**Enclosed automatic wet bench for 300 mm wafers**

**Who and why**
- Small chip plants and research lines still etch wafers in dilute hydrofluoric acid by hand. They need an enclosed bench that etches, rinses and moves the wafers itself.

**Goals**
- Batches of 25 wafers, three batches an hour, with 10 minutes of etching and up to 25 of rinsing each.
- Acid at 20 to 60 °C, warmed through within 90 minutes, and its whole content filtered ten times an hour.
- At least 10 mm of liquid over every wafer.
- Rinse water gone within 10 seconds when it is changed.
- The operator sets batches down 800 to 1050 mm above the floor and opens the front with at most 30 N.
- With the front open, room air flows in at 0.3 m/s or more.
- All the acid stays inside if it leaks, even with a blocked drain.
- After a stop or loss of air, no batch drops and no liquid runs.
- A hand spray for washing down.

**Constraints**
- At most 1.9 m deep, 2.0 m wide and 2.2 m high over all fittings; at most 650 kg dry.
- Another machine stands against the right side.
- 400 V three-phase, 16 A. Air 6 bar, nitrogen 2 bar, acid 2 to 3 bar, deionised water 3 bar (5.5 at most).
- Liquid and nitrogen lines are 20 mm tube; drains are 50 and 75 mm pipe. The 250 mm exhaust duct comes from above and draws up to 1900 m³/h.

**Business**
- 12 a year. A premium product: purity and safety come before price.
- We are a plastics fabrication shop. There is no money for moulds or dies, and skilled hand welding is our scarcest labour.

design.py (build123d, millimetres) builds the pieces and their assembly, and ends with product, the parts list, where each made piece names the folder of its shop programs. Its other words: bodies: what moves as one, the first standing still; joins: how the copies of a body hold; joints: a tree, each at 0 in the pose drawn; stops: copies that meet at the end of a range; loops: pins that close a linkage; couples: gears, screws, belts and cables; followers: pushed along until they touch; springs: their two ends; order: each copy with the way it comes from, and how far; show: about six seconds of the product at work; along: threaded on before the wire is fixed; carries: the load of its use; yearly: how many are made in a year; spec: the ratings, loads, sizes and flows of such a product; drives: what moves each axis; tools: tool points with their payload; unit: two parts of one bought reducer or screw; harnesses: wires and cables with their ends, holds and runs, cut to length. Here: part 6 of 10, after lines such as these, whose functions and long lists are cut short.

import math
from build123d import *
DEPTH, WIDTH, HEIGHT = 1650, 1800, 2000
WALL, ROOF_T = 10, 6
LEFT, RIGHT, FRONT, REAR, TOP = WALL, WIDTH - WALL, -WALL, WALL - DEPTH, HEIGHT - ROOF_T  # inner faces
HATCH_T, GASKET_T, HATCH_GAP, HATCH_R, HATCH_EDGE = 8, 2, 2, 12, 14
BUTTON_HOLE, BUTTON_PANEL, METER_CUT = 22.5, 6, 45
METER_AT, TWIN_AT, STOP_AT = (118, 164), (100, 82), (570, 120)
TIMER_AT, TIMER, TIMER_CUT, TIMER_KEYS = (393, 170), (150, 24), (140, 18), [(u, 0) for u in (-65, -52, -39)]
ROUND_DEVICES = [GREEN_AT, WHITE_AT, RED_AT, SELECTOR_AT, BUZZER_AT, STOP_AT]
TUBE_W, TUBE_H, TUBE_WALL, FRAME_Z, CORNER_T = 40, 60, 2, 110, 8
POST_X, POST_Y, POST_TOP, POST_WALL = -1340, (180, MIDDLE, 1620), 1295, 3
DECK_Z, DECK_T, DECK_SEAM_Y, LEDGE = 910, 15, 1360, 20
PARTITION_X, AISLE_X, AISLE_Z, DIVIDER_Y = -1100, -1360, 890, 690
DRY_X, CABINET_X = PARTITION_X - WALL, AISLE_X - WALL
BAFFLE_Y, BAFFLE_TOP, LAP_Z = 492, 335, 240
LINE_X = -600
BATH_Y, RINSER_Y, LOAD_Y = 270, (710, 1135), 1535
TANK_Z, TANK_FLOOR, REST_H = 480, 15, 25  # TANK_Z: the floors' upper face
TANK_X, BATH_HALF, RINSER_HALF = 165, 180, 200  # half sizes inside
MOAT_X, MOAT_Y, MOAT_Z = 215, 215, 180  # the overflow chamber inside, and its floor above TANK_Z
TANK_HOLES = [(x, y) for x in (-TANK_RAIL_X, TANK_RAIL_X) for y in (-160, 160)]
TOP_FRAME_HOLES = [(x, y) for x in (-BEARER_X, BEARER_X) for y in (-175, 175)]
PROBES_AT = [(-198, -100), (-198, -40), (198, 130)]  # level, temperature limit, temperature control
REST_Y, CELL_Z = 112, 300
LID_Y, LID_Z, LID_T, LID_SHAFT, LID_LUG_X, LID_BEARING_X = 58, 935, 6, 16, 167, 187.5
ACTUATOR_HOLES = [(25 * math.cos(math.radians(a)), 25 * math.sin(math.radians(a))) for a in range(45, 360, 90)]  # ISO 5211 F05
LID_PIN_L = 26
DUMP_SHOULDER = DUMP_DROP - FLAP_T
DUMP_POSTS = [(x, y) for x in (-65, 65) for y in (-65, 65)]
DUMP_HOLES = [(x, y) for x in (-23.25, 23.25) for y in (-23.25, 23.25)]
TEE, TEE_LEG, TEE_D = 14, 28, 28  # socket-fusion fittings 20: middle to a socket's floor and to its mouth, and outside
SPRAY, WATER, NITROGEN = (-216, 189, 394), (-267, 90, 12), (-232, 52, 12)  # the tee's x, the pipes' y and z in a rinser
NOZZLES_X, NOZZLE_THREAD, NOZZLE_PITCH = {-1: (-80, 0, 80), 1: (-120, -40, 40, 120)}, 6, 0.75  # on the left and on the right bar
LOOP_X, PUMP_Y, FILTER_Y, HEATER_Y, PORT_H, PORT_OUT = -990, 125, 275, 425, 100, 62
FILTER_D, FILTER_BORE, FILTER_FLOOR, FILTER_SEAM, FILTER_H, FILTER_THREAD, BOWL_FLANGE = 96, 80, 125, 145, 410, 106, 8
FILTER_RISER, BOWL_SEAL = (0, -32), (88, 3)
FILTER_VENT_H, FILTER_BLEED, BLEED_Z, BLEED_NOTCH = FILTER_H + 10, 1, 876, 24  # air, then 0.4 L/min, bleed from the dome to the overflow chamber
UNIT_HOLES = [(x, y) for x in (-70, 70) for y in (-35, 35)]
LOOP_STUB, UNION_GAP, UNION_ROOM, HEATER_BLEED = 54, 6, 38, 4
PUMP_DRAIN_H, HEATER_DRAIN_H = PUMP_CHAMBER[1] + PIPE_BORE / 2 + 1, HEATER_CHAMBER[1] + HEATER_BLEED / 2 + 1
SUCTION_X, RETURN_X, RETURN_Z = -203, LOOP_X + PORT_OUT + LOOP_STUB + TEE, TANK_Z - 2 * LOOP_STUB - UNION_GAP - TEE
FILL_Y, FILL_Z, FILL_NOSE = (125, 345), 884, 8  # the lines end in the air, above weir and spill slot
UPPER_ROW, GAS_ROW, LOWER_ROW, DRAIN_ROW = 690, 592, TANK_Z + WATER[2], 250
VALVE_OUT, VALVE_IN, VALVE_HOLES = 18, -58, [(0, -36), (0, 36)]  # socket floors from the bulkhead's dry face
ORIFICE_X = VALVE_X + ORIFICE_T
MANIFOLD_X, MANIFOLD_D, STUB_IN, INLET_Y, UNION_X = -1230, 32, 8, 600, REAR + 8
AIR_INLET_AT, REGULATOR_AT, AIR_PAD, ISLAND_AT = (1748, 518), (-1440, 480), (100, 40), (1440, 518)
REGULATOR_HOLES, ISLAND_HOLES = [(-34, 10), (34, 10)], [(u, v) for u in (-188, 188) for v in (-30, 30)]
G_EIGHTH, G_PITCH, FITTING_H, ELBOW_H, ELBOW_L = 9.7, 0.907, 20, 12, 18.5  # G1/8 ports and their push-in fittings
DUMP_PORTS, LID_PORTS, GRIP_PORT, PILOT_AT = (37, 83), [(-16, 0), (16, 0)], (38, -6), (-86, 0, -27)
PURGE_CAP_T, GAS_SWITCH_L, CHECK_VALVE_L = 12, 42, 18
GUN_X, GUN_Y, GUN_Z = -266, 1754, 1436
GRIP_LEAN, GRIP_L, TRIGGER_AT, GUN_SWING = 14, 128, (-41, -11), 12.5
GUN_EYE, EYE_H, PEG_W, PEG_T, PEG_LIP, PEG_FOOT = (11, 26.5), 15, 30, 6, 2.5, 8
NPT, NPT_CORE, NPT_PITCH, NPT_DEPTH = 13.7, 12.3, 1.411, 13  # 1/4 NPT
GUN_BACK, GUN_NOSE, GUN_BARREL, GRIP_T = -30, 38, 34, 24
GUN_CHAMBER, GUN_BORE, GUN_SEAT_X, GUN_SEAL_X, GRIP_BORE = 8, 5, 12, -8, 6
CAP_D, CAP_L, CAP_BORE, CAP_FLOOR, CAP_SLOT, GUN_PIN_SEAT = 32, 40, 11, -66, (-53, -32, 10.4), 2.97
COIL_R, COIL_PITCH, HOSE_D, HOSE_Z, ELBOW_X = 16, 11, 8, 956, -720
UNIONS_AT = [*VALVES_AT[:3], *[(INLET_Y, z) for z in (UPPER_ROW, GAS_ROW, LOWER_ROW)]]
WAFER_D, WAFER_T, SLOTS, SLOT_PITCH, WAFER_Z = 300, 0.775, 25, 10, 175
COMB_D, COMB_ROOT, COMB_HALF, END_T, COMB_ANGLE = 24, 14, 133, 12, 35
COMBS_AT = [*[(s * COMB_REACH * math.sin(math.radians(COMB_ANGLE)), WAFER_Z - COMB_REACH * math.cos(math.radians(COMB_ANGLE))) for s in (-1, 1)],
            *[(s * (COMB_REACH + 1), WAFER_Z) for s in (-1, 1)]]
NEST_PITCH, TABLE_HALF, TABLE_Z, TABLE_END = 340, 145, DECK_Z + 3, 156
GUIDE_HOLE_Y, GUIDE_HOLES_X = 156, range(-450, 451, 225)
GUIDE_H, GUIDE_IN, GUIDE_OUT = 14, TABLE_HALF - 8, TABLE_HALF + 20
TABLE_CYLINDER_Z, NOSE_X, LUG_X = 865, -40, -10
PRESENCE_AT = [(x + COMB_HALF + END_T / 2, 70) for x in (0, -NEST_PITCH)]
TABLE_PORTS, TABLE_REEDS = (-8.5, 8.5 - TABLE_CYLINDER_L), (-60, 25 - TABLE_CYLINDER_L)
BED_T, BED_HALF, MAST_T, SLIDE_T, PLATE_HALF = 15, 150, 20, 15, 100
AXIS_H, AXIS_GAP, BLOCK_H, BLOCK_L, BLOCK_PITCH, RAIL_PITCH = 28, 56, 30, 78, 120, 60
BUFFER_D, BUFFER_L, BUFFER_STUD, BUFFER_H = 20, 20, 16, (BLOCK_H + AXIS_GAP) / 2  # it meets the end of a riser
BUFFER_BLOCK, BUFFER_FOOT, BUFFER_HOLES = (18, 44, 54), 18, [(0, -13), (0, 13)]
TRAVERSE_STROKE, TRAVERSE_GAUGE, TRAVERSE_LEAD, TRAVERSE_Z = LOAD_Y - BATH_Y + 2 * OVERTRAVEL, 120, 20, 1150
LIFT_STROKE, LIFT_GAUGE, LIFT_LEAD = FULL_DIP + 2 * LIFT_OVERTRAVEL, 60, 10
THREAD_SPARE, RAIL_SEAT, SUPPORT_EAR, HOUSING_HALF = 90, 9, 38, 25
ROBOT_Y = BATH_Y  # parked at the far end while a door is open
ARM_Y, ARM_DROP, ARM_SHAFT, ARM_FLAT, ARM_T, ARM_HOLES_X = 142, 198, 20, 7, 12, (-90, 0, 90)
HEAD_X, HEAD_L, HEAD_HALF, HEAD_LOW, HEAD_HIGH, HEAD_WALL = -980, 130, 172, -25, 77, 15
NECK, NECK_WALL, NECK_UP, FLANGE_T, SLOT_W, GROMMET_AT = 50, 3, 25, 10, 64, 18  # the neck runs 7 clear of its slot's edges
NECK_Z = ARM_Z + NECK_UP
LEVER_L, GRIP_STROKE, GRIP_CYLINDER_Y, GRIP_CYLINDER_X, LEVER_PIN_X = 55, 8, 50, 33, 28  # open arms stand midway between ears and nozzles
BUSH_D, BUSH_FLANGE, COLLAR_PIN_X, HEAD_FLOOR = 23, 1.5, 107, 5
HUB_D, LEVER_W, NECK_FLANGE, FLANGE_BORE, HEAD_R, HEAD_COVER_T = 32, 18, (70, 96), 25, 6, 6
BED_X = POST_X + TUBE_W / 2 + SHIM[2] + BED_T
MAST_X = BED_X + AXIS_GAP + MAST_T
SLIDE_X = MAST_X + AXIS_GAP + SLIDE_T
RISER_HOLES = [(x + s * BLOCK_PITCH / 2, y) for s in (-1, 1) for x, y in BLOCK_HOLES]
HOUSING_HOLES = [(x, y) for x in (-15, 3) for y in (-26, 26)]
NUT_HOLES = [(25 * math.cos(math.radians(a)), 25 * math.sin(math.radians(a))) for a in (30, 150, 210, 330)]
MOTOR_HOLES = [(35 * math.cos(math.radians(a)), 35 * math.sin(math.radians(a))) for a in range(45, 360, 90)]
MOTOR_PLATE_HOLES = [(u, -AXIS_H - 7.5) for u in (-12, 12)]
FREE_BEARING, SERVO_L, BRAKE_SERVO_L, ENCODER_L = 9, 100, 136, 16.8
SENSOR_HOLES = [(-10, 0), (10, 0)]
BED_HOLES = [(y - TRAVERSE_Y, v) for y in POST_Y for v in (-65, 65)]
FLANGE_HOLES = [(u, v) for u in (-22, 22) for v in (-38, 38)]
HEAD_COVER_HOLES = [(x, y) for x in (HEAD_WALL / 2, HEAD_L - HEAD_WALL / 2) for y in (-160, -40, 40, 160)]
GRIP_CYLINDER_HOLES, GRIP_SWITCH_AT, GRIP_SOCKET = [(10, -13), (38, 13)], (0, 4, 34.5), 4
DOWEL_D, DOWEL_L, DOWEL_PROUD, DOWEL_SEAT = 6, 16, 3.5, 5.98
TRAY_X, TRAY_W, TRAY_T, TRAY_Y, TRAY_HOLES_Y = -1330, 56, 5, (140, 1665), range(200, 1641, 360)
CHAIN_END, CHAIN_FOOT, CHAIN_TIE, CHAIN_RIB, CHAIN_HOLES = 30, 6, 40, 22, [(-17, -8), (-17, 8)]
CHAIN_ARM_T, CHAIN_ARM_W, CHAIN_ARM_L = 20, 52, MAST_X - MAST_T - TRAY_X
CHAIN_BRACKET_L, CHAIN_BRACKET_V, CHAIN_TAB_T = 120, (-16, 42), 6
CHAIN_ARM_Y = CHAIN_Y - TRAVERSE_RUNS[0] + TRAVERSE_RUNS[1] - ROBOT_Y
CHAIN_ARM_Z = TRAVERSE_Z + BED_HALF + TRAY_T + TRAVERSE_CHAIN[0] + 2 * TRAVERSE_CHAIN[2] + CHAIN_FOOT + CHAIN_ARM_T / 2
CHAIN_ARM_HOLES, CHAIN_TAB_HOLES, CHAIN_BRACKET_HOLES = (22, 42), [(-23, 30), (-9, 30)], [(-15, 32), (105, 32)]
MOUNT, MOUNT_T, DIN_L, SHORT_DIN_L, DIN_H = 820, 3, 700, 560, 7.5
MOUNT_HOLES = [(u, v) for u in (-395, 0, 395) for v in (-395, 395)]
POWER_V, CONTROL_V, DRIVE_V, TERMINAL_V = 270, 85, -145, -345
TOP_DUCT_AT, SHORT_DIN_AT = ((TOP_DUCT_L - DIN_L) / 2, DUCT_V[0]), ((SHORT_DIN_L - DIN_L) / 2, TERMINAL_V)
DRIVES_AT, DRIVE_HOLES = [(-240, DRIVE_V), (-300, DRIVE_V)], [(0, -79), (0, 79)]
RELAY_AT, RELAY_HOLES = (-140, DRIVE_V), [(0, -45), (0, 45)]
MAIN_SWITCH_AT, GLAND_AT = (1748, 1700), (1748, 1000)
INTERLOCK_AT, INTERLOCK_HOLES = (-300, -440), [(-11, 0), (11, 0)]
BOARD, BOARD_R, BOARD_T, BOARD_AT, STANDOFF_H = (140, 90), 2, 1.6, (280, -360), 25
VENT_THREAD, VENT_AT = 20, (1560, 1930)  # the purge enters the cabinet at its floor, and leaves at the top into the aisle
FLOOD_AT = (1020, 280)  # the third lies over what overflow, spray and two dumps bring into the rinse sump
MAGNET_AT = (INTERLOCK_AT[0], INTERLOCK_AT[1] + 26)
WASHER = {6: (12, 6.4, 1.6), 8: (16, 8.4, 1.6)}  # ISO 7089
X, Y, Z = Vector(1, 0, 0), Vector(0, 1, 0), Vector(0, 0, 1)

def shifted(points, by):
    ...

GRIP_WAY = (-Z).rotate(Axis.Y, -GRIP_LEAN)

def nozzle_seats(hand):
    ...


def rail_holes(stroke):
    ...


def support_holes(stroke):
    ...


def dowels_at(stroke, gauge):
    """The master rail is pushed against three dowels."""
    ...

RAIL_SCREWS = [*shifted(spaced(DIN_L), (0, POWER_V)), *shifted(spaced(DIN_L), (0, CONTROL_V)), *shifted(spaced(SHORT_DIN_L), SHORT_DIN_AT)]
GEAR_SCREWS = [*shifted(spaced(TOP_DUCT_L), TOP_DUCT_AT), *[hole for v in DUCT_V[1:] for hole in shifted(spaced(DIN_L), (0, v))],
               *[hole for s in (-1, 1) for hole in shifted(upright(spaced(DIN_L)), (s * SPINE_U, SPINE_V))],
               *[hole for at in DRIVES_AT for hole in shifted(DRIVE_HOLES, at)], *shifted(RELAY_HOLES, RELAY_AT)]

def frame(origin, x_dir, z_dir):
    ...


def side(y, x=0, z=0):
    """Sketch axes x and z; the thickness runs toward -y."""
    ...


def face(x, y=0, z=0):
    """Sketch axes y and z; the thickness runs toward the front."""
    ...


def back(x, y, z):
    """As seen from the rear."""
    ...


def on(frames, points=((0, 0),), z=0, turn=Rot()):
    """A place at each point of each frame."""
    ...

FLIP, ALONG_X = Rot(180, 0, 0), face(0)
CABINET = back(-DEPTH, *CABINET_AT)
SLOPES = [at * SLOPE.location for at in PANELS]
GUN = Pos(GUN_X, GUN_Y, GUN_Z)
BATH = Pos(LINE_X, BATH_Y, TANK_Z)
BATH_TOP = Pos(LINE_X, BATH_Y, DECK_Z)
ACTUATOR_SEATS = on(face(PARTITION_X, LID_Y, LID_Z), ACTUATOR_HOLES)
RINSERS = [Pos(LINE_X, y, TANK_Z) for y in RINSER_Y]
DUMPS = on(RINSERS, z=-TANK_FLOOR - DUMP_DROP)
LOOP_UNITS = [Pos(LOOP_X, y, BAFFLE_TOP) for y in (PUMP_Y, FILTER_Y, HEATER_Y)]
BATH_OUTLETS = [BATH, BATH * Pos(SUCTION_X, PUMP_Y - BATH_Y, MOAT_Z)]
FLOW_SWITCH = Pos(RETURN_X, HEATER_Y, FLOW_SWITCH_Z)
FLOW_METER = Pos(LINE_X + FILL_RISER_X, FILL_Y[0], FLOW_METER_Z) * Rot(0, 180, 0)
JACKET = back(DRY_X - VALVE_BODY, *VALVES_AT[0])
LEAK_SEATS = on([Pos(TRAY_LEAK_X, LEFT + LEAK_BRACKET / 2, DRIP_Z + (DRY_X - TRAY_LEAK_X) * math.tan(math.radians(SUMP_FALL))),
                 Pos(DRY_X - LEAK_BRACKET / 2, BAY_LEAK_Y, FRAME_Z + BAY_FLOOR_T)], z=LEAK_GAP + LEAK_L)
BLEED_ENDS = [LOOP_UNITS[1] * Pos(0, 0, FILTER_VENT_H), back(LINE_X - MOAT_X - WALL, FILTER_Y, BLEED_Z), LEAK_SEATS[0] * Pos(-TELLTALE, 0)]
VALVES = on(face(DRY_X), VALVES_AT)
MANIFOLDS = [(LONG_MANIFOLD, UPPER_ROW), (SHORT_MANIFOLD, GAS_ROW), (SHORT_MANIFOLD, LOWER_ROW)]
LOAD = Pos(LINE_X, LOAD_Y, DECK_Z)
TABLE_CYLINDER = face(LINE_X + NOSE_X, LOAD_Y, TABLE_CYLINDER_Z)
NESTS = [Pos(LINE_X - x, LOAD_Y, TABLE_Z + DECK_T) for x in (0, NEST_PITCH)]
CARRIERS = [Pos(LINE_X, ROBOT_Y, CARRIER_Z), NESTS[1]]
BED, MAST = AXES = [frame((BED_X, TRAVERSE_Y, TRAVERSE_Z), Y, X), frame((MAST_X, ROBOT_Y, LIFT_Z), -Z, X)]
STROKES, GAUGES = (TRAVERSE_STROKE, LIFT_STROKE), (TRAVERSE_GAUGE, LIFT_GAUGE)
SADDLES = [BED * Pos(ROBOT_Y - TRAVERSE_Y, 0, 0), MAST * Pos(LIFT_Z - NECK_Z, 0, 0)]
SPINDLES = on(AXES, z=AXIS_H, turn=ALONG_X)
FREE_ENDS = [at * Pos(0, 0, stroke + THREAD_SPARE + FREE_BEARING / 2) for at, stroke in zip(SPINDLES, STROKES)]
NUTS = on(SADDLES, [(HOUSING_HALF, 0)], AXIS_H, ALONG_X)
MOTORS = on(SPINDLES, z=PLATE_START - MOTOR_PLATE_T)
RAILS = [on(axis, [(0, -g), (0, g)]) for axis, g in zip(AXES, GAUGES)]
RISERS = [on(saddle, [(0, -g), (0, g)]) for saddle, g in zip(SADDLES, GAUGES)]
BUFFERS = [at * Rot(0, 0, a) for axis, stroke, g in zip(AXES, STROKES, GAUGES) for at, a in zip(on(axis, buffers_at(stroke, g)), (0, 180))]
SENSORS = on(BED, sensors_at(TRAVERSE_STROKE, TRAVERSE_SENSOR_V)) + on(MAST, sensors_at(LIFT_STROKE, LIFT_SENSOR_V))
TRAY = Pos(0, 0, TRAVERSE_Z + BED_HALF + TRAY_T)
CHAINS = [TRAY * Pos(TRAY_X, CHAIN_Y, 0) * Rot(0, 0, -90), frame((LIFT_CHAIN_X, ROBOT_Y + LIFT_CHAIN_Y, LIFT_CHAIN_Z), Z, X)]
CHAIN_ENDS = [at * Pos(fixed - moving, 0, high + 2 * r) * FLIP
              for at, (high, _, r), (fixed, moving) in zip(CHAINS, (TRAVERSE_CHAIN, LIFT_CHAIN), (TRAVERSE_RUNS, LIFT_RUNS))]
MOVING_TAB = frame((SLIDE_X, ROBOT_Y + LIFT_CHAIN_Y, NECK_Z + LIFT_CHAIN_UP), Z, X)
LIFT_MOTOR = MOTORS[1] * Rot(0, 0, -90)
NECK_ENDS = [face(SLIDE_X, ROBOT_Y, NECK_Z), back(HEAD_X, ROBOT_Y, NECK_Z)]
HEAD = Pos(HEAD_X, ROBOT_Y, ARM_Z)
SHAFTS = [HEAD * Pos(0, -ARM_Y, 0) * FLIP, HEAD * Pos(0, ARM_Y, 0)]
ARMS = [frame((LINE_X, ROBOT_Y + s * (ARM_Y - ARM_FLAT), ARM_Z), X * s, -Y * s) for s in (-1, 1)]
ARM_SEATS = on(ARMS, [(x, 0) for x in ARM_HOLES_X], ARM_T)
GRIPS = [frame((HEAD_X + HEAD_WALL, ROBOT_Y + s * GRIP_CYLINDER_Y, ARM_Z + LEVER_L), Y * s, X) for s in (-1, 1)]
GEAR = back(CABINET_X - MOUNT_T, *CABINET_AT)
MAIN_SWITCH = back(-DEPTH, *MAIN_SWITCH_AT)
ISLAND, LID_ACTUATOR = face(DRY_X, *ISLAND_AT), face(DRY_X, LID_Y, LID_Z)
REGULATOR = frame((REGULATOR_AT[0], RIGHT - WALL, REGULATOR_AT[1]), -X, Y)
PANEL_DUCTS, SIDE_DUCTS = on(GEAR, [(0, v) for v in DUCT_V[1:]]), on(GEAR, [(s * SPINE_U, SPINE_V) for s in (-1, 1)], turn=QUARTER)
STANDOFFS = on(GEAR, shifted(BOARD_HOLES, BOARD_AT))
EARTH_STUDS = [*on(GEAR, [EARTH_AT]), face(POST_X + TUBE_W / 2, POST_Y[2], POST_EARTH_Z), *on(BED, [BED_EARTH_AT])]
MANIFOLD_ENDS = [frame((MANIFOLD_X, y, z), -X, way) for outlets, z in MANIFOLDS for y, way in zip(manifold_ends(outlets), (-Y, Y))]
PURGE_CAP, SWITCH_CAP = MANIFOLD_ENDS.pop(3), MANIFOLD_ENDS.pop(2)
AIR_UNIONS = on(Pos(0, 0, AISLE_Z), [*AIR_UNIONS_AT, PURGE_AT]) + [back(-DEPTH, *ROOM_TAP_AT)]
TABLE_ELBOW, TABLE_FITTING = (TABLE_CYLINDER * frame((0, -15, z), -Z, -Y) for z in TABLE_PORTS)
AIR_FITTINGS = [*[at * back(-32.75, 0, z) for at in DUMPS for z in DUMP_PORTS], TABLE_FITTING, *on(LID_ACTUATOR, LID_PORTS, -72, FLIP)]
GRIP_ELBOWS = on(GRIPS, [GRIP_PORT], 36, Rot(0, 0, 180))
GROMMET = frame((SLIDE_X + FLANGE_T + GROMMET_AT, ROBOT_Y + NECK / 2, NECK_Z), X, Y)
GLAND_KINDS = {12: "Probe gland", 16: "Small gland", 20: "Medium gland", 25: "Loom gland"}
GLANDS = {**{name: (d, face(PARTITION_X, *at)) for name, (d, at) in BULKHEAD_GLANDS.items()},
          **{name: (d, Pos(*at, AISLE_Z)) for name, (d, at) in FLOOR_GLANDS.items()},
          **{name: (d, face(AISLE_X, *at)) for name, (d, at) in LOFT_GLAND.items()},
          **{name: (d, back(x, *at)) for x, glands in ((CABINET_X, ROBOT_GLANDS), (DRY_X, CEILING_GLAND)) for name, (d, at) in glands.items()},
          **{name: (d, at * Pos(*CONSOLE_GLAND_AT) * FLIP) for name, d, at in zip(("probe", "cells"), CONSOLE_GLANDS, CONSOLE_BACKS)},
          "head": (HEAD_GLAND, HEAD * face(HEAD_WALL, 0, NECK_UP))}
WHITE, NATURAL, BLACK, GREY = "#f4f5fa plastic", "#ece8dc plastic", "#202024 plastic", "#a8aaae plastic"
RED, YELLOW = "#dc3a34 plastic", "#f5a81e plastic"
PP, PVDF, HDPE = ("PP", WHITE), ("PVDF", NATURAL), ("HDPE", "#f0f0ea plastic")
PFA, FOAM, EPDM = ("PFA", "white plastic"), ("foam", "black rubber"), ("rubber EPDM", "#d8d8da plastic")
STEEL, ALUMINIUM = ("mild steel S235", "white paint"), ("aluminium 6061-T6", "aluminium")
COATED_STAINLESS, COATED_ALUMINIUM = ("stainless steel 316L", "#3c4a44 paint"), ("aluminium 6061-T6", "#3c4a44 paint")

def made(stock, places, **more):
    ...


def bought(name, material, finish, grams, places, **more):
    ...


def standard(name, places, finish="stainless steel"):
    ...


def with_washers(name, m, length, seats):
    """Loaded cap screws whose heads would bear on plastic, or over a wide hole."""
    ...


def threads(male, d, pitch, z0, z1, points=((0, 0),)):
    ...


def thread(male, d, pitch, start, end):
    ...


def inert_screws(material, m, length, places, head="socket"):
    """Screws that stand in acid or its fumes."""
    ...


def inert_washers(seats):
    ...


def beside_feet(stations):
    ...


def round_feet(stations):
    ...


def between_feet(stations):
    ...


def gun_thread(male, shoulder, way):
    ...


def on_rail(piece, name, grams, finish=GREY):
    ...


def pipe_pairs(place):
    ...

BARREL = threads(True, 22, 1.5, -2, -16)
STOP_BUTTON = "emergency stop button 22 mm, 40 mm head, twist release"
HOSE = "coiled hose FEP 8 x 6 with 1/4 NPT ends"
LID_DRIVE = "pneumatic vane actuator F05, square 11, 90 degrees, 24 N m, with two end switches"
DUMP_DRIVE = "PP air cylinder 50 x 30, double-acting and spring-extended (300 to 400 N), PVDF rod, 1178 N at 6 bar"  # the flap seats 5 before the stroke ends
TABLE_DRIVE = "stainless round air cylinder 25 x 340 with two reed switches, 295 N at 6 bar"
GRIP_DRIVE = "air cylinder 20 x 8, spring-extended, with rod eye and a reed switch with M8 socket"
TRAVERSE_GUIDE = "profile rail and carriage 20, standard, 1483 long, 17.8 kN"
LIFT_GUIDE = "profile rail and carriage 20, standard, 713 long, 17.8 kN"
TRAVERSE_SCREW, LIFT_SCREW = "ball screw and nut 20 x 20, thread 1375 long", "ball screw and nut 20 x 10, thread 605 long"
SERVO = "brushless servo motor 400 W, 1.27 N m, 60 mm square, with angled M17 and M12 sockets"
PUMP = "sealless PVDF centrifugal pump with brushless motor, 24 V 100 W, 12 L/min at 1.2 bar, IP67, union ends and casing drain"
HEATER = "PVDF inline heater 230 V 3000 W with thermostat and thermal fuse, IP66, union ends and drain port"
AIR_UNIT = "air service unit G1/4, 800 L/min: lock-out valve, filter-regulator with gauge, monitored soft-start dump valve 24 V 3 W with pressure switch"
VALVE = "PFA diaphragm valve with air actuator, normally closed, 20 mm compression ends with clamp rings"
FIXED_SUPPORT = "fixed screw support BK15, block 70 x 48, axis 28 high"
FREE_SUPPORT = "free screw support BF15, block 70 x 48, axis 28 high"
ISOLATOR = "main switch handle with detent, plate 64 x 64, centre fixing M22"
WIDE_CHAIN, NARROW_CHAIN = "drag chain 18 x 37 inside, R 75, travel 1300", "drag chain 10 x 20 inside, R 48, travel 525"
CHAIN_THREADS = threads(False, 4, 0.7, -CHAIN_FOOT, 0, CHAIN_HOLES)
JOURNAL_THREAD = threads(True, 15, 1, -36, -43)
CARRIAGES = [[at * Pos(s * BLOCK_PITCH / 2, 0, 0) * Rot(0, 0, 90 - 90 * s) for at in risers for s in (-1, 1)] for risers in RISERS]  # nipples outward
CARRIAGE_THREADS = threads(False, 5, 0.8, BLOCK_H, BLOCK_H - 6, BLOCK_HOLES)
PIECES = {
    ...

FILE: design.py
    "Timer clip": bought("panel clip 150 x 24", "PA6", BLACK, 11, on(SLOPES, [TIMER_AT])),
    "Stop legend plate": bought("emergency stop legend plate, yellow", "PVC", "#fbd84a plastic", 4, on(SLOPES, [STOP_AT])),
    "Stop shroud": bought("emergency stop guard collar, yellow", "PA6", YELLOW, 30, on(SLOPES, [STOP_AT])),
    "Emergency stop body": bought(STOP_BUTTON, "PA6", BLACK, 14, on(SLOPES, [STOP_AT]), threads=BARREL),
    "Emergency stop head": bought(STOP_BUTTON, "PA6", RED, 14, on(SLOPES, [STOP_AT])),
    "Contact block": bought("contact block with fixing ring M22, 24 V 6 A", "PA6", GREY, 30,
                            on(SLOPES[0], [TWIN_AT]) + on(SLOPES, ROUND_DEVICES), threads=threads(False, 22, 1.5, -BUTTON_PANEL, -17)),
    "Temperature controller": bought("temperature controller 48 x 48, Pt100, 24 V, with splash cover", "PC", "#e2f0e6 plastic", 140, on(SLOPES[0], [METER_AT])),
    "Resistivity monitor": bought("resistivity monitor 48 x 48, 24 V, with splash cover", "PC", "#a4aca8 plastic", 140, on(SLOPES[1], [METER_AT])),
    "Meter clip": bought("panel clip 48 x 48", "PA6", BLACK, 8, on(SLOPES, [METER_AT])),
    # Spray gun
    "Gun peg": made(PP, [side(RIGHT, GUN_X + GUN_EYE[0], GUN_Z + GUN_EYE[1] + EYE_H / 2)]),
    "Gun body": made(PFA, [GUN], threads=[gun_thread(False, GUN_BACK, 1), gun_thread(False, GUN_NOSE, -1)]),
    "Gun cap": made(PFA, [GUN], threads=[gun_thread(True, GUN_BACK, 1)]),
    "Gun rose": made(PFA, on(GUN, [(GUN_NOSE, 0)]), threads=[gun_thread(True, 0, -1)]),
    "Gun poppet": made(("PTFE", "white plastic"), [GUN]),
    "Gun seal": bought("ORING 4.5x1.8", "rubber FKM", "black rubber", 0.1, [GUN * face(GUN_SEAL_X)]),
    "Gun spring": made(("stainless steel 304", "stainless steel"), [GUN * face(CAP_FLOOR)]),
    "Gun lever": made(("PVDF", "white plastic"), [GUN * Pos(TRIGGER_AT[0], 0, TRIGGER_AT[1])]),
    "Gun pin": bought("grooved pin ISO 8741 3 x 20", "stainless steel", "stainless steel", 1.1, [GUN * side(10, *TRIGGER_AT)]),
    "Coiled hose": bought(HOSE, "FEP", "#2c4680 plastic", 250, [GUN], flexible=True),
    "Hose nipple": bought(HOSE, "PVDF", "#74747c plastic", 6, [GUN * frame(GRIP_WAY * GRIP_L, Y, GRIP_WAY), face(ELBOW_X + 18, GUN_Y, HOSE_Z)],
                          threads=threads(True, NPT, NPT_PITCH, 0, -10)),
    "Deck elbow": bought("PP bulkhead elbow M30, 20 mm compression end with clamp ring to 1/4 NPT", "PP", WHITE, 80, [Pos(ELBOW_X, GUN_Y, DECK_Z)],
                         threads=[*threads(True, 30, 2, 0, -20), thread(False, NPT, NPT_PITCH, (18, 0, HOSE_Z - DECK_Z), (6, 0, HOSE_Z - DECK_Z))]),
    # Etch bath
    "Bath floor": made(PVDF, [BATH]),
    "Bath side": made(PVDF, [BATH * Rot(0, 0, a) * side(-BATH_HALF) for a in (0, 180)]),
    "Bath end": made(PVDF, [BATH * Rot(0, 0, a) * face(TANK_X) for a in (0, 180)]),
    "Overflow floor": made(PVDF, on(BATH, z=MOAT_Z)),
    "Overflow side": made(PVDF, [BATH * Rot(0, 0, a) * side(-MOAT_Y, -MOAT_X, MOAT_Z) for a in (0, 180)]),
    "Overflow front": made(PVDF, [BATH * face(MOAT_X, -MOAT_Y - WALL, MOAT_Z)]),
    "Overflow rear": made(PVDF, [BATH * face(-MOAT_X - WALL, -MOAT_Y - WALL, MOAT_Z)]),
    "Diffuser bar": made(PVDF, on(BATH, [(15 - TANK_X, s * REST_Y - 8) for s in (-1, 1)])),
    "Diffuser": made(PVDF, on(BATH, z=REST_H - WALL)),
    "Bath guide": made(PVDF, round_feet(on(BATH, z=REST_H))),
    "Bath top frame": made(PVDF, on(BATH_TOP, z=-DECK_T)),
    "Top frame screw": inert_screws("PVDF", 5, 25, on(BATH_TOP, TOP_FRAME_HOLES)),
    "Level sensor": bought("PFA level sensor M16, two points, 24 V", "PFA", NATURAL, 70, on(BATH_TOP, PROBES_AT[:1]), threads=threads(True, 16, 1.5, 0, -DECK_T)),
    "Temperature probe": bought("PFA-coated Pt100 6 x 235, M16", "PFA", NATURAL, 50, on(BATH_TOP, PROBES_AT[1:]),
                                threads=threads(True, 16, 1.5, 0, -DECK_T)),
    "Bath lid": made(PVDF, [Pos(LINE_X, LID_Y, DECK_Z)]),
    "Lid lug": made(PVDF, [face(LINE_X + s * LID_LUG_X, LID_Y, LID_Z) for s in (-1, 1)]),
    "Lid bearing": made(PVDF, [face(LINE_X + s * LID_BEARING_X, LID_Y, LID_Z) for s in (-1, 1)]),
    "Lid shaft": made(COATED_STAINLESS, [face(LINE_X, LID_Y, LID_Z)]),
    "Lid pin": standard("ISO2338 4x26", [Pos(LINE_X + s * LID_LUG_X, LID_Y, LID_Z - LID_PIN_L / 2) for s in (-1, 1)]),
    "Pin plug": made(PVDF, [Pos(LINE_X + s * LID_LUG_X, LID_Y, LID_Z + LID_PIN_L / 2) for s in (-1, 1)]),

    "Lid actuator": bought(LID_DRIVE, "aluminium", "aluminium", 900, [LID_ACTUATOR],
                           threads=threads(False, 6, 1, 0, -12, ACTUATOR_HOLES) + threads(False, G_EIGHTH, G_PITCH, -72, -65, LID_PORTS)),
    "Lid actuator shaft": bought(LID_DRIVE, "stainless steel", "stainless steel", 210, [LID_ACTUATOR]),
    "Actuator washer": inert_washers(ACTUATOR_SEATS),
    "Actuator screw": inert_screws("stainless steel 316", 6, 20, on(ACTUATOR_SEATS, z=WASHER[6][2])),
    # Dump rinsers
    "Rinser floor": made(HDPE, RINSERS),
    "Rinser side": made(HDPE, [at * Rot(0, 0, a) * side(-RINSER_HALF, -TANK_X) for at in RINSERS for a in (0, 180)]),
    "Rinser front": made(HDPE, [at * face(TANK_X) for at in RINSERS]),
    "Rinser rear": made(HDPE, [at * face(-TANK_X - WALL) for at in RINSERS]),
    "Carrier rest": made(HDPE, beside_feet(on(RINSERS, z=REST_H))),
    "Rinser end guide": made(HDPE, between_feet(on(RINSERS, z=REST_H))),
    "Left spray bar": made(HDPE, on(RINSERS, z=SPRAY[2])),
    "Right spray bar": made(HDPE, on(RINSERS, z=SPRAY[2])),
    "Spray nozzle": bought("PVDF full-cone nozzle M6 x 0.75, 90 degrees, 2.1 L/min at 3 bar", *PVDF, 0.6,
                           [at * seat.location for at in on(RINSERS, z=SPRAY[2]) for hand in NOZZLES_X for seat in nozzle_seats(hand)],
                           threads=threads(True, NOZZLE_THREAD, NOZZLE_PITCH, 0, -4)),
    "Water pipe": made(HDPE, pipe_pairs(WATER)),
    "Nitrogen pipe": made(HDPE, pipe_pairs(NITROGEN)),
    "Pipe elbow": bought("HDPE socket-fusion elbow 20, socket and spigot", *HDPE, 16, on(pipe_pairs(NITROGEN), [NITROGEN[:2]])),
    "Pipe tee": bought("HDPE socket-fusion tee 20", *HDPE, 22, [at * Pos(x, 0, z) * Rot(0, turn, 0) for at in RINSERS
                                                                for (x, _, z), turn in ((SPRAY, 180), (WATER, -90), (NITROGEN, 0))]),
    "Resistivity cell": bought("resistivity cell M16, PVDF and titanium, to 18 Mohm cm", *PVDF, 30, [at * face(TANK_X + WALL, 0, CELL_Z) for at in RINSERS],
                               threads=threads(True, 16, 1.5, 0, -DECK_T)),
    "Dump flap": made(HDPE, on(RINSERS, z=-TANK_FLOOR)),
    "Dump seal": bought("ORING 110x4", "rubber FKM", "black rubber", 8, on(RINSERS, z=-TANK_FLOOR - 1.6)),
    "Dump post": made(HDPE, on(DUMPS, DUMP_POSTS)),
    "Dump bracket": made(HDPE, DUMPS),
    "Dump cylinder": bought(DUMP_DRIVE, "PP", GREY, 260, DUMPS, threads=threads(False, 8, 1.25, 0, 18, DUMP_HOLES)
                            + [thread(False, G_EIGHTH, G_PITCH, (-32.75, 0, z), (-24.75, 0, z)) for z in DUMP_PORTS]),
    "Dump cylinder rod": bought(DUMP_DRIVE, *PVDF, 60, DUMPS, threads=threads(True, 10, 1.5, DUMP_SHOULDER, DUMP_SHOULDER + 20)),
    **with_washers("Dump cylinder", 8, 30, on(DUMPS, DUMP_HOLES, -DECK_T, FLIP)),
    **with_washers("Dump bracket", 8, 35, on(DUMPS, DUMP_POSTS, -DECK_T, FLIP)),
    "Tank washer": inert_washers(on([BATH, *RINSERS], TANK_HOLES)),
    "Tank screw": inert_screws("PVDF", 6, 30, on([BATH, *RINSERS], TANK_HOLES, WASHER[6][2])),
    # Plumbing
    "Pump": bought(PUMP, *PVDF, 2050, LOOP_UNITS[:1]),
    "Pump impeller": bought(PUMP, *PVDF, 150, LOOP_UNITS[:1]),
    "Filter housing": bought("PVDF filter head for a 10 inch cartridge, union ends", *PVDF, 1000, LOOP_UNITS[1:2],
                             threads=threads(True, FILTER_THREAD, 2, FILTER_SEAM, FILTER_FLOOR)),
    "Filter cartridge": bought("pleated PTFE filter cartridge, 10 inch, 0.1 micron, with bayonet lugs", "PTFE", "white plastic", 380, LOOP_UNITS[1:2]),
    "Filter seal": bought("ORING 88x3", "rubber FKM", "black rubber", 4, on(LOOP_UNITS[1], z=FILTER_SEAM - 0.4 * BOWL_SEAL[1])),
    "Filter bowl": bought("PVDF filter bowl, 10 inch, with a cartridge lock and a G1/8 vent port with a 1 mm restrictor", *PVDF, 1200, LOOP_UNITS[1:2],
                          threads=threads(False, G_EIGHTH, G_PITCH, FILTER_VENT_H, FILTER_VENT_H - 7)),
    "Bleed fitting": bought("PFA compression fitting G1/8, 4 mm tube, straight", "PFA", NATURAL, 6, BLEED_ENDS, threads=threads(True, G_EIGHTH, G_PITCH, 0, -5.5)),
    "Filter ring": bought("PVDF ring nut M106 x 2 for a filter bowl", *PVDF, 160, LOOP_UNITS[1:2],
                          threads=threads(False, FILTER_THREAD, 2, FILTER_FLOOR, FILTER_SEAM + 4)),
    "Inline heater": bought(HEATER, *PVDF, 2600, LOOP_UNITS[2:]),
    "Heater element": bought(HEATER, "PFA", "#74747c plastic", 600, LOOP_UNITS[2:]),
    "Shelf screw": inert_screws("PVDF", 6, 20, on(LOOP_UNITS, UNIT_HOLES, 8)),
    "Suction pipe": made(PVDF, [Pos(LINE_X, PUMP_Y, TANK_Z)]),
    "Link pipe": made(PVDF, [at * side(-PORT_OUT, 0, PORT_H) for at in LOOP_UNITS[1:]]),
    "Heater pipe": made(PVDF, LOOP_UNITS[2:]),
    "Return pipe": made(PVDF, [BATH]),
    "Loop stub": made(PVDF, [*on(BATH_OUTLETS, z=-LOOP_STUB), Pos(LINE_X, BATH_Y, RETURN_Z + TEE), LOOP_UNITS[2] * face(PORT_OUT, 0, HEATER_DRAIN_H)]),
    "Loop tee": bought("PVDF socket-fusion tee 20", *PVDF, 40, [back(LINE_X, BATH_Y, RETURN_Z), back(RETURN_X, HEATER_Y, BAFFLE_TOP + HEATER_DRAIN_H)]),
    "Tank union": bought("PFA straight union, 20 mm compression ends with clamp rings", "PFA", NATURAL, 30, on(BATH_OUTLETS, z=-LOOP_STUB - UNION_GAP / 2)),
    "Loop drain line": made(PVDF, [Pos(LINE_X, PUMP_Y, TANK_Z)]),
    "Fill line": made(PVDF, [Pos(LINE_X, y, TANK_Z) for y in FILL_Y]),
    "Bath drain line": made(PVDF, [BATH]),
    "Spray line": made(HDPE, RINSERS),
    "Nitrogen line": made(HDPE, RINSERS),
    "Water line": made(HDPE, [at * face(ORIFICE_X, 0, WATER[2]) for at in RINSERS]),
    "Gun line": made(HDPE, [Pos(LINE_X, GUN_Y, TANK_Z)]),
    "Diaphragm valve": bought(VALVE, "PFA", NATURAL, 300, VALVES),
    "Valve diaphragm": bought(VALVE, "PTFE", "white plastic", 30, VALVES),
    "Dosing orifice": made(PVDF, on([VALVES[0], VALVES[3]], z=VALVE_OUT)),
    "Gas check valve": bought("PVDF cartridge check valve 20 x 18 with a 1.2 mm orifice, FKM seat, opens at 0.1 bar", *PVDF, 5, on(VALVES[-4:-2], z=VALVE_OUT)),
    "Water orifice": made(PVDF, on(VALVES[-2:], z=VALVE_OUT)),
    "Long manifold": made(HDPE, [Pos(MANIFOLD_X, 0, UPPER_ROW)]),
    "Short manifold": made(HDPE, [Pos(MANIFOLD_X, 0, z) for z in (GAS_ROW, LOWER_ROW)]),
    "Manifold cap": made(HDPE, MANIFOLD_ENDS),
    "Purge cap": made(HDPE, [PURGE_CAP, SWITCH_CAP]),
    "Nitrogen switch": bought("pressure sensor G1/8 with a contact that closes at 1 bar, 24 V, IP67", "stainless steel", "stainless steel", 45,
                              on(SWITCH_CAP, z=PURGE_CAP_T), threads=threads(True, G_EIGHTH, G_PITCH, 0, -8)),
    "Purge valve": bought("elbow needle valve G1/8, 4 mm push-in, with lock nut", "PP", GREY, 14, on(PURGE_CAP, z=PURGE_CAP_T), threads=threads(True, G_EIGHTH, G_PITCH, 0, -8)),
    "Manifold stub": made(HDPE, [face(MANIFOLD_X + STUB_IN, y, z) for outlets, z in MANIFOLDS for y in outlets]),
    "Inlet pipe": made(HDPE, on(face(UNION_X), UNIONS_AT[3:])),
    "Acid pipe": made(PVDF, on(face(UNION_X), UNIONS_AT[:3])),
    "Feed jacket": bought("convoluted PFA containment hose 36 x 30, 478 long, with clamp cuffs and a leak port for 4 mm tube", "PFA", NATURAL, 190, [JACKET]),
    "Wall union": bought("PFA bulkhead union M30, 20 mm compression ends with clamp rings", "PFA", NATURAL, 60, [back(-DEPTH, *at) for at in UNIONS_AT], threads=threads(True, 30, 2, 0, -14)),
    "Flow sensor": bought("ultrasonic flow sensor with clamp for 20 mm tube, 24 V, 4-20 mA and a limit contact, IP67", "PPS", BLACK, 180,
                          [FLOW_METER, FLOW_SWITCH]),
    "Leak sensor": bought("PFA optical liquid switch M16, 24 V", "PFA", NATURAL, 30, [LEAK_SEATS[0], back(DRY_X, *FLOOD_AT), LEAK_SEATS[1]],
                          threads=threads(True, 16, 1.5, 0, -DECK_T)),
    "Air inlet": bought("push-in bulkhead union M16, 8 mm", "brass", "nickel", 30, [back(-DEPTH, *AIR_INLET_AT)], threads=threads(True, 16, 1.5, 0, -14)),
    "Air pad": made(PP, [REGULATOR]),
    "Air service unit": bought(AIR_UNIT, "aluminium", "aluminium", 940, [REGULATOR]),
    "Air unit screw": standard("ISO4762 M5x12", on(REGULATOR, REGULATOR_HOLES, -3, FLIP)),
    "Pilot valve island": bought("valve island with bus node and two supply zones, thirteen 3/2 valves, two 5/2 and two 5/3 with vented centre and supply throttles, "
                                 "exhaust throttles, 24 V 1 W each", "aluminium", GREY, 2050, [ISLAND]),
    "Air union": bought("push-in bulkhead union M12, 4 mm", "brass", "nickel", 16, AIR_UNIONS, threads=threads(True, 12, 1, 0, -14)),
    "Air fitting": bought("PP push-in fitting G1/8, 4 mm tube, straight", "PP", WHITE, 3, AIR_FITTINGS, threads=threads(True, G_EIGHTH, G_PITCH, 0, -5.5)),
    "Table elbow": bought("PP push-in elbow G1/8, 4 mm tube, swivelling", "PP", WHITE, 4, [TABLE_ELBOW], threads=threads(True, G_EIGHTH, G_PITCH, 0, -5.5)),
    "Grip elbow": bought("push-in elbow M5, 4 mm tube, swivelling", "PBT", BLACK, 5, GRIP_ELBOWS, threads=threads(True, 5, 0.8, 0, -4)),
    "Bulkhead screw": standard("ISO4762 M5x12", on(VALVES, VALVE_HOLES, -3, FLIP)
                               + on(face(DRY_X), shifted(ISLAND_HOLES, ISLAND_AT), -3, FLIP)),
    # Carriers and load table
    "Carrier end": made(PVDF, [at * Rot(0, 0, a) * face(COMB_HALF) for at in CARRIERS for a in (180, 0)]),
    "Carrier comb": made(PVDF, on([at * ALONG_X for at in CARRIERS], COMBS_AT)),
    "Wafer": bought("silicon wafer 300 x 0.775", "silicon", "#565c6c paint", 128,
                    [CARRIERS[0] * face(SLOT_PITCH * (k - SLOTS // 2), 0, WAFER_Z) for k in range(0, SLOTS, 4)], prop=True),
    "Load table": made(PP, [Pos(LINE_X, LOAD_Y, TABLE_Z)]),
    "Nest guide": made(PP, round_feet(NESTS)),
    "Table lug": made(PP, [face(LINE_X + LUG_X, LOAD_Y - 15, TABLE_CYLINDER_Z - 15)]),
    "Table guide": made(("PVC", "#6a6470 plastic"), [LOAD * Rot(0, 0, a) for a in (180, 0)]),
    "Guide screw": inert_screws("PVDF", 5, 25, on(LOAD, [(x, s * GUIDE_HOLE_Y) for s in (-1, 1) for x in GUIDE_HOLES_X], GUIDE_H), "countersunk"),
    "Cylinder bracket": made(PP, on(TABLE_CYLINDER, [(-30, -25)])),
    "Table cylinder": bought(TABLE_DRIVE, "stainless steel", "stainless steel", 480, [TABLE_CYLINDER],
                             threads=threads(True, 22, 1.5, 0, 22) + [thread(False, G_EIGHTH, G_PITCH, (0, -15, z), (0, -8, z)) for z in TABLE_PORTS]),
    "Table cylinder rod": bought(TABLE_DRIVE, "stainless steel", "chrome", 285, [TABLE_CYLINDER], threads=threads(True, 10, 1.25, 24, 50)),
    "Rod nut": bought("thin nut ISO 8675 M10 x 1.25", "stainless steel", "stainless steel", 6, on(TABLE_CYLINDER, z=LUG_X - NOSE_X), threads=threads(False, 10, 1.25, 0, -5)),
    "Presence sensor": bought("PTFE-sheathed optical proximity sensor M18, 24 V", "PTFE", "white plastic", 45, on(LOAD, PRESENCE_AT, turn=FLIP), threads=threads(True, 18, 1, 0, DECK_T)),
    # Robot axes
    "Traverse bed": made(ALUMINIUM, [BED]),
    "Bed shim": made(("stainless steel 304", "stainless steel"), [face(POST_X + TUBE_W / 2, y, TRAVERSE_Z) for y in POST_Y]),
    **with_washers("Bed", 8, 35, on(BED, BED_HOLES)),
    "Mast": made(ALUMINIUM, [MAST]),
    "Lift slide": made(ALUMINIUM, on(SADDLES[1], z=AXIS_GAP)),
    "Rail dowel": standard("ISO2338 6x16", [at for axis, s, g in zip(AXES, STROKES, GAUGES) for at in on(axis, dowels_at(s, g), DOWEL_PROUD - DOWEL_L)]),
    "Traverse rail": bought(TRAVERSE_GUIDE, "bearing steel", "ground steel", 3280, RAILS[0]),
    "Traverse carriage": bought(TRAVERSE_GUIDE, "bearing steel", "ground steel", 300, CARRIAGES[0], threads=CARRIAGE_THREADS),
    "Traverse rail screw": standard("ISO4762 M5x20", on(RAILS[0], [(x, 0) for x in rail_holes(TRAVERSE_STROKE)], RAIL_SEAT)),
    "Lift rail": bought(LIFT_GUIDE, "bearing steel", "ground steel", 1575, RAILS[1]),
    "Lift carriage": bought(LIFT_GUIDE, "bearing steel", "ground steel", 300, CARRIAGES[1], threads=CARRIAGE_THREADS),
    "Lift rail screw": standard("ISO4762 M5x20", on(RAILS[1], [(x, 0) for x in rail_holes(LIFT_STROKE)], RAIL_SEAT)),
    "Carriage riser": made(ALUMINIUM, on(RISERS[0] + RISERS[1], z=BLOCK_H)),
    "Mast screw": standard("ISO4762 M5x40", on(RISERS[0], RISER_HOLES, AXIS_GAP + SLIDE_T - 6)),
    "Slide screw": standard("ISO4762 M5x40", on(RISERS[1], RISER_HOLES, AXIS_GAP + SLIDE_T - 6)),
    "Traverse screw": bought(TRAVERSE_SCREW, "bearing steel", "bright steel", 3200, SPINDLES[:1], threads=JOURNAL_THREAD),
    "Traverse nut": bought(TRAVERSE_SCREW, "bearing steel", "grey steel", 380, NUTS[:1]),
    "Lift screw": bought(LIFT_SCREW, "bearing steel", "bright steel", 1460, SPINDLES[1:], threads=JOURNAL_THREAD),
    "Lift nut": bought(LIFT_SCREW, "bearing steel", "grey steel", 380, NUTS[1:]),
    "Nut housing": made(ALUMINIUM, SADDLES),
    "Nut flange screw": standard("ISO4762 M5x20", on(NUTS, NUT_HOLES, 10)),
    "Mast housing screw": standard("ISO4762 M6x25", on(SADDLES[0], HOUSING_HOLES, AXIS_GAP + MAST_T - 7)),
    "Slide housing screw": standard("ISO4762 M6x20", on(SADDLES[1], HOUSING_HOLES, AXIS_GAP + SLIDE_T - 7)),
    "Fixed support": bought(FIXED_SUPPORT, "steel C45", "blackened steel", 508, SPINDLES),
    "Fixed support bearing": bought(FIXED_SUPPORT, "bearing steel", "ground steel", 55, SPINDLES),
    "Tab washer": bought("tab washer DIN 5406 MB2", "steel", "steel", 2, on(SPINDLES, z=-37)),
    "Lock nut": bought("slotted shaft nut M15 x 1, 25 x 5", "steel C45", "blackened steel", 11, on(SPINDLES, z=-38), threads=threads(False, 15, 1, 0, -5)),
    "Free support": bought(FREE_SUPPORT, "steel C45", "blackened steel", 336, FREE_ENDS),
    "Free support bearing": bought(FREE_SUPPORT, "bearing steel", "ground steel", 31, FREE_ENDS),
    "Bearing circlip": bought("shaft circlip DIN 471 15 x 1, groove 14.3 x 1.1", "spring steel", "blackened steel", 0.7, on(FREE_ENDS, z=FREE_BEARING / 2)),
    "Support screw": standard("ISO4762 M6x50", [at for axis, s in zip(AXES, STROKES) for at in on(axis, support_holes(s), SUPPORT_EAR)]),
    "Bellows coupling": bought("bellows coupling 10 N m, 40 x 44, bores 14 keyed and 12, clamp hubs", "aluminium", "aluminium", 94, on(SPINDLES, z=-88)),
    "Motor plate": made(ALUMINIUM, MOTORS),
    "Motor plate screw": standard("ISO4762 M6x25", on(MOTORS, MOTOR_PLATE_HOLES, turn=FLIP)),
    "Traverse motor": bought(SERVO, "aluminium and steel", "black paint", 1131, MOTORS[:1]),
    "Traverse motor shaft": bought(SERVO, "steel C45", "steel", 169, MOTORS[:1], threads=threads(False, 5, 0.8, 30, 20)),
    "Lift motor": bought(SERVO + ", brake", "aluminium and steel", "black paint", 1357, [LIFT_MOTOR]),
    "Lift motor shaft": bought(SERVO + ", brake", "steel C45", "steel", 203, MOTORS[1:], threads=threads(False, 5, 0.8, 30, 20)),
    "Motor screw": standard("ISO4762 M5x20", on(MOTORS, MOTOR_HOLES, -7.5, FLIP)),
    "Buffer block": made(ALUMINIUM, BUFFERS),
    "Axis buffer": bought("polyurethane buffer 20 x 20, 90 Shore A, with a stud M6", "rubber PU", "#c8862a plastic", 13,
                          on(BUFFERS, [(BUFFER_BLOCK[0] / 2, 0)], BUFFER_H, ALONG_X), threads=threads(True, 6, 1, 0, -BUFFER_STUD)),
    "Buffer screw": standard("ISO4762 M8x30", on(BUFFERS, BUFFER_HOLES, BUFFER_FOOT)),
    "Limit sensor": bought("inductive block sensor 30 x 12 x 16, side-sensing to 4 mm, PNP 24 V", "PBT", YELLOW, 25, SENSORS),
    "Sensor screw": standard("ISO4762 M3x25", on(SENSORS, SENSOR_HOLES, 16)),
    "Chain tray": made(ALUMINIUM, on(TRAY, z=-TRAY_T)),
    "Tray screw": standard("ISO10642 M5x20", on(TRAY, [(BED_X - BED_T / 2, y) for y in TRAY_HOLES_Y])),
    "Traverse chain": bought(WIDE_CHAIN, "PA6", BLACK, 420, CHAINS[:1]),
    "Traverse chain end": bought(WIDE_CHAIN, "PA6", BLACK, 18, CHAIN_ENDS[:1], threads=CHAIN_THREADS),
    "Lift chain": bought(NARROW_CHAIN, "PA6", BLACK, 95, CHAINS[1:]),
    "Lift chain end": bought(NARROW_CHAIN, "PA6", BLACK, 11, CHAIN_ENDS[1:], threads=CHAIN_THREADS),
    "Chain screw": standard("ISO4762 M4x6", on(CHAINS, CHAIN_HOLES, 2)),
    "Chain arm": made(ALUMINIUM, [Pos(TRAY_X, ROBOT_Y + CHAIN_ARM_Y, CHAIN_ARM_Z)]),
    "Chain arm screw": standard("ISO4762 M6x25", [face(MAST_X - 7, ROBOT_Y + CHAIN_ARM_Y + y, CHAIN_ARM_Z) for y in CHAIN_ARM_HOLES]),
    "Chain end screw": standard("ISO4762 M4x25", on(CHAIN_ENDS[0], CHAIN_HOLES, -CHAIN_FOOT - CHAIN_ARM_T, FLIP)),
    "Chain bracket": made(ALUMINIUM, CHAINS[1:]),
    "Chain bracket screw": standard("ISO4762 M5x40", on(CHAINS[1], CHAIN_BRACKET_HOLES, -TRAY_T, FLIP)),
    "Chain tab": made(ALUMINIUM, [MOVING_TAB]),
    "Tab screw": standard("ISO4762 M4x12", on(MOVING_TAB, CHAIN_TAB_HOLES, CHAIN_TAB_T)),
    "Tab end screw": standard("ISO4762 M4x12", on(MOVING_TAB, CHAIN_HOLES, CHAIN_TAB_T)),
    # Robot head
    "Neck tube": made(COATED_STAINLESS, [face(SLIDE_X + FLANGE_T, ROBOT_Y, NECK_Z)]),
    "Neck flange": made(COATED_STAINLESS, NECK_ENDS),
    "Neck grommet": bought("rubber grommet for a 14 mm hole, 3 mm panel", "rubber EPDM", "black rubber", 1, [GROMMET]),
    "Neck screw": inert_screws("stainless steel 316", 6, 20, on(NECK_ENDS, FLANGE_HOLES, FLANGE_T)),
    "Head housing": made(COATED_ALUMINIUM, [HEAD]),
    "Head gasket": made(FOAM, on(HEAD, z=HEAD_HIGH)),
    "Cover spacer": bought("PVDF spacer 8 x 5.3 x 2", *PVDF, 0.1, on(HEAD, HEAD_COVER_HOLES, HEAD_HIGH)),
    "Head cover": made(PP, on(HEAD, z=HEAD_HIGH + GASKET_T)),
    "Head cover screw": inert_screws("PVDF", 5, 16, on(HEAD, HEAD_COVER_HOLES, HEAD_HIGH + GASKET_T + HEAD_COVER_T)),
    "Arm bush": bought("flanged polymer bush 20 x 23 x 16.5", "PEEK", BLACK, 3, [at * seat for at in SHAFTS for seat in (face(HEAD_WALL), back(HEAD_L - HEAD_WALL, 0, 0))]),
    "Arm shaft": made(COATED_STAINLESS, SHAFTS),
    "Arm lever": made(ALUMINIUM, on(HEAD, [(0, -ARM_Y), (0, ARM_Y)])),
    "Arm collar": made(ALUMINIUM, [at * face(COLLAR_PIN_X) for at in SHAFTS]),
    "Arm pin": standard("ISO2338 4x32", [at * side(16, x) for at in SHAFTS for x in (LEVER_PIN_X, COLLAR_PIN_X)]),
    "Grip cylinder": bought(GRIP_DRIVE, "aluminium", "aluminium", 120, GRIPS, threads=threads(False, 5, 0.8, 36, 31, [GRIP_PORT])),
    "Grip cylinder rod": bought(GRIP_DRIVE, "stainless steel", "chrome", 55, GRIPS, threads=threads(False, 5, 0.8, 24, 12, [(ARM_Y - GRIP_CYLINDER_Y, 0)])),
    "Grip pin": bought("shoulder screw ISO 7379 6 x 12, M5", "stainless steel", "stainless steel", 6, on(GRIPS, [(ARM_Y - GRIP_CYLINDER_Y, 0)], 24),
                       threads=threads(True, 5, 0.8, 0, -9.5)),
    "Grip cylinder screw": standard("ISO4762 M4x45", on(GRIPS, GRIP_CYLINDER_HOLES, 36)),
    "Chuck arm": made(PVDF, ARMS),
    "Chuck arm washer": inert_washers(ARM_SEATS),
    "Chuck arm screw": inert_screws("PEEK", 6, 25, on(ARM_SEATS, z=WASHER[6][2])),
    # Electrical cabinet
    "Mounting plate": made(("aluminium 5052-H32", "aluminium"), on(GEAR, z=-MOUNT_T)),
    "Mounting screw": standard("ISO4762 M5x12", on(GEAR, MOUNT_HOLES)),
    "Din rail": bought("top-hat rail 35 x 7.5, 700 long", "steel", "zinc steel", 230, on(GEAR, [(0, POWER_V), (0, CONTROL_V)])),
    "Terminal rail": bought("top-hat rail 35 x 7.5, 560 long", "steel", "zinc steel", 178, on(GEAR, [SHORT_DIN_AT])),
    "Top duct": bought("slotted wiring duct 40 x 60, 380 long", "PVC", GREY, 100, on(GEAR, [TOP_DUCT_AT])),
    "Wiring duct": bought("slotted wiring duct 40 x 60, 700 long", "PVC", GREY, 180, PANEL_DUCTS),
    "Side duct": bought("slotted wiring duct 40 x 60, 700 long, four junctions broken out", "PVC", GREY, 160, SIDE_DUCTS),
    "Top duct lid": bought("snap-on lid 40 wide, 380 long", "PVC", GREY, 35, on(GEAR, [TOP_DUCT_AT])),
    "Duct lid": bought("snap-on lid 40 wide, 700 long", "PVC", GREY, 65, PANEL_DUCTS + SIDE_DUCTS),

    "Servo drive": bought("servo drive 0.4 kW with two-channel safe torque off, 230 V, 2.8 A, 40 x 168 x 170", "aluminium", BLACK, 1000, on(GEAR, DRIVES_AT)),
    "Heater relay": bought("solid state relay 25 A, 230 V, on a heat sink", "aluminium", "black paint", 340, on(GEAR, [RELAY_AT])),
    "Gear screw": standard("ISO4762 M4x6", on(GEAR, RAIL_SCREWS, 1)),
    "Drive screw": standard("ISO4762 M4x8", on(GEAR, GEAR_SCREWS, 2)),
    **on_rail("Residual current breaker", "residual current breaker 4-pole C16 30 mA 400 V", 380),
    **on_rail("Heater breaker", "circuit breaker 2-pole B16 230 V", 220),
    **on_rail("Branch breaker", "circuit breaker 2-pole C6 230 V", 220),
    **on_rail("Contactor", "contactor 3-pole 25 A, coil 24 V DC", 254),
    **on_rail("Power supply", "rail power supply 230 V to 24 V 20 A 480 W", 1200, "aluminium"),
    **on_rail("Fan terminals", "block of 3 rail terminals 4 mm2 32 A", 28),
    **on_rail("Lock terminals", "block of 10 rail terminals 1.5 mm2 17 A", 40),
    **on_rail("Upper terminals", "block of 5 rail terminals 1.5 mm2 17 A with a screen clamp", 24),
    **on_rail("Controller", "rail PLC 130 x 100 x 78, 14 in, 10 out, two bus ports, 24 V", 500),
    **on_rail("Digital module", "rail PLC module 70 x 100 x 78, 16 in, 16 out, 24 V", 310),
    **on_rail("Analogue module", "rail PLC module 45 x 100 x 78, 4 analogue in, 2 out, 24 V", 220),
    **on_rail("Safety relay", "rail safety relay 22.5 x 99 x 117, two channels, three contacts 6 A, 24 V", 200, YELLOW),
    **on_rail("Temperature limiter", "rail temperature limiter for Pt100, manual reset, 24 V", 160),
    **on_rail("Fuse module", "rail fuse module 24 V, one way of 6 A, one of 3 A and four of 2 A", 170),
    **on_rail("Distribution block", "rail distribution block, two rows of 18 push-in terminals, 32 A", 110),
    **on_rail("Terminal strip", "block of 5 rail terminals 1.5 mm2 17 A with a screen clamp", 24),
    **on_rail("Earth terminals", "block of 9 rail earth terminals 4 mm2 32 A", 130, "#9ab82c plastic"),
    **on_rail("Console terminals", "block of 22 rail terminals 1.5 mm2 17 A with a screen clamp", 90),
    **on_rail("Power terminals", "block of 3 rail terminals 4 mm2 32 A", 28),
    "Sensor board": made(("FR4", "green plastic"), on(GEAR, [BOARD_AT], STANDOFF_H)),
    "Board standoff": bought("male-female hexagon standoff M3 x 25 + 3, brass", "brass", "nickel", 5, STANDOFFS,
                             threads=threads(True, 3, 0.5, 0, -MOUNT_T) + threads(False, 3, 0.5, STANDOFF_H, STANDOFF_H - 8)),
    "Board screw": standard("ISO4762 M3x6", on(STANDOFFS, z=STANDOFF_H + BOARD_T)),
    "Earth stud": bought("brass earth stud M5 with pillar and nut", "brass", "brass", 14, EARTH_STUDS, threads=threads(True, 5, 0.8, 0, -MOUNT_T)),
    "Cabinet interlock": bought("coded magnetic door switch 24 V, 2 NC", "PBT", RED, 40, on(CABINET, [INTERLOCK_AT], -2 * WALL, FLIP)),
    "Interlock magnet": bought("coded actuator for a magnetic door switch", "PBT", RED, 15, on(CABINET, [MAGNET_AT], -HATCH_T, FLIP)),
    "Magnet screw": standard("ISO4762 M4x20", on(CABINET, shifted(INTERLOCK_HOLES, MAGNET_AT), -HATCH_T - 13, FLIP)),
    "Interlock screw": standard("ISO4762 M4x20", on(CABINET, shifted(INTERLOCK_HOLES, INTERLOCK_AT), -2 * WALL - 13, FLIP)),
    "Main switch plate": bought(ISOLATOR, "PA6", YELLOW, 20, [MAIN_SWITCH], threads=threads(True, 22, 1.5, -2, -20)),
    "Main switch knob": bought(ISOLATOR, "PA6", RED, 28, [MAIN_SWITCH]),
    "Main switch block": bought("main switch 400 V 32 A, 4-pole, for a centre-fixed handle", "PA6", GREY, 160, [MAIN_SWITCH], threads=threads(False, 22, 1.5, -WALL, -22)),
    "Supply gland": bought("nylon supply gland M25, 32 across flats, for cable to 17 mm", "PA6", GREY, 22, [back(-DEPTH, *GLAND_AT)], threads=threads(True, 25, 1.5, 0, -14)),
    "Purge vent": bought("PP enclosure relief vent M20 x 1.5, opens at 100 Pa", "PP", GREY, 7, [face(AISLE_X, *VENT_AT)], threads=threads(True, VENT_THREAD, 1.5, 0, -WALL)),
    # Cable ways
    **{kind: bought(f"PVDF cable gland M{d} x 1.5, FKM seal pierced for each cable", *PVDF, d * d // 25, [at for size, at in GLANDS.values() if size == d],
                    threads=threads(True, d, 1.5, 0, -WALL)) for d, kind in GLAND_KINDS.items()},
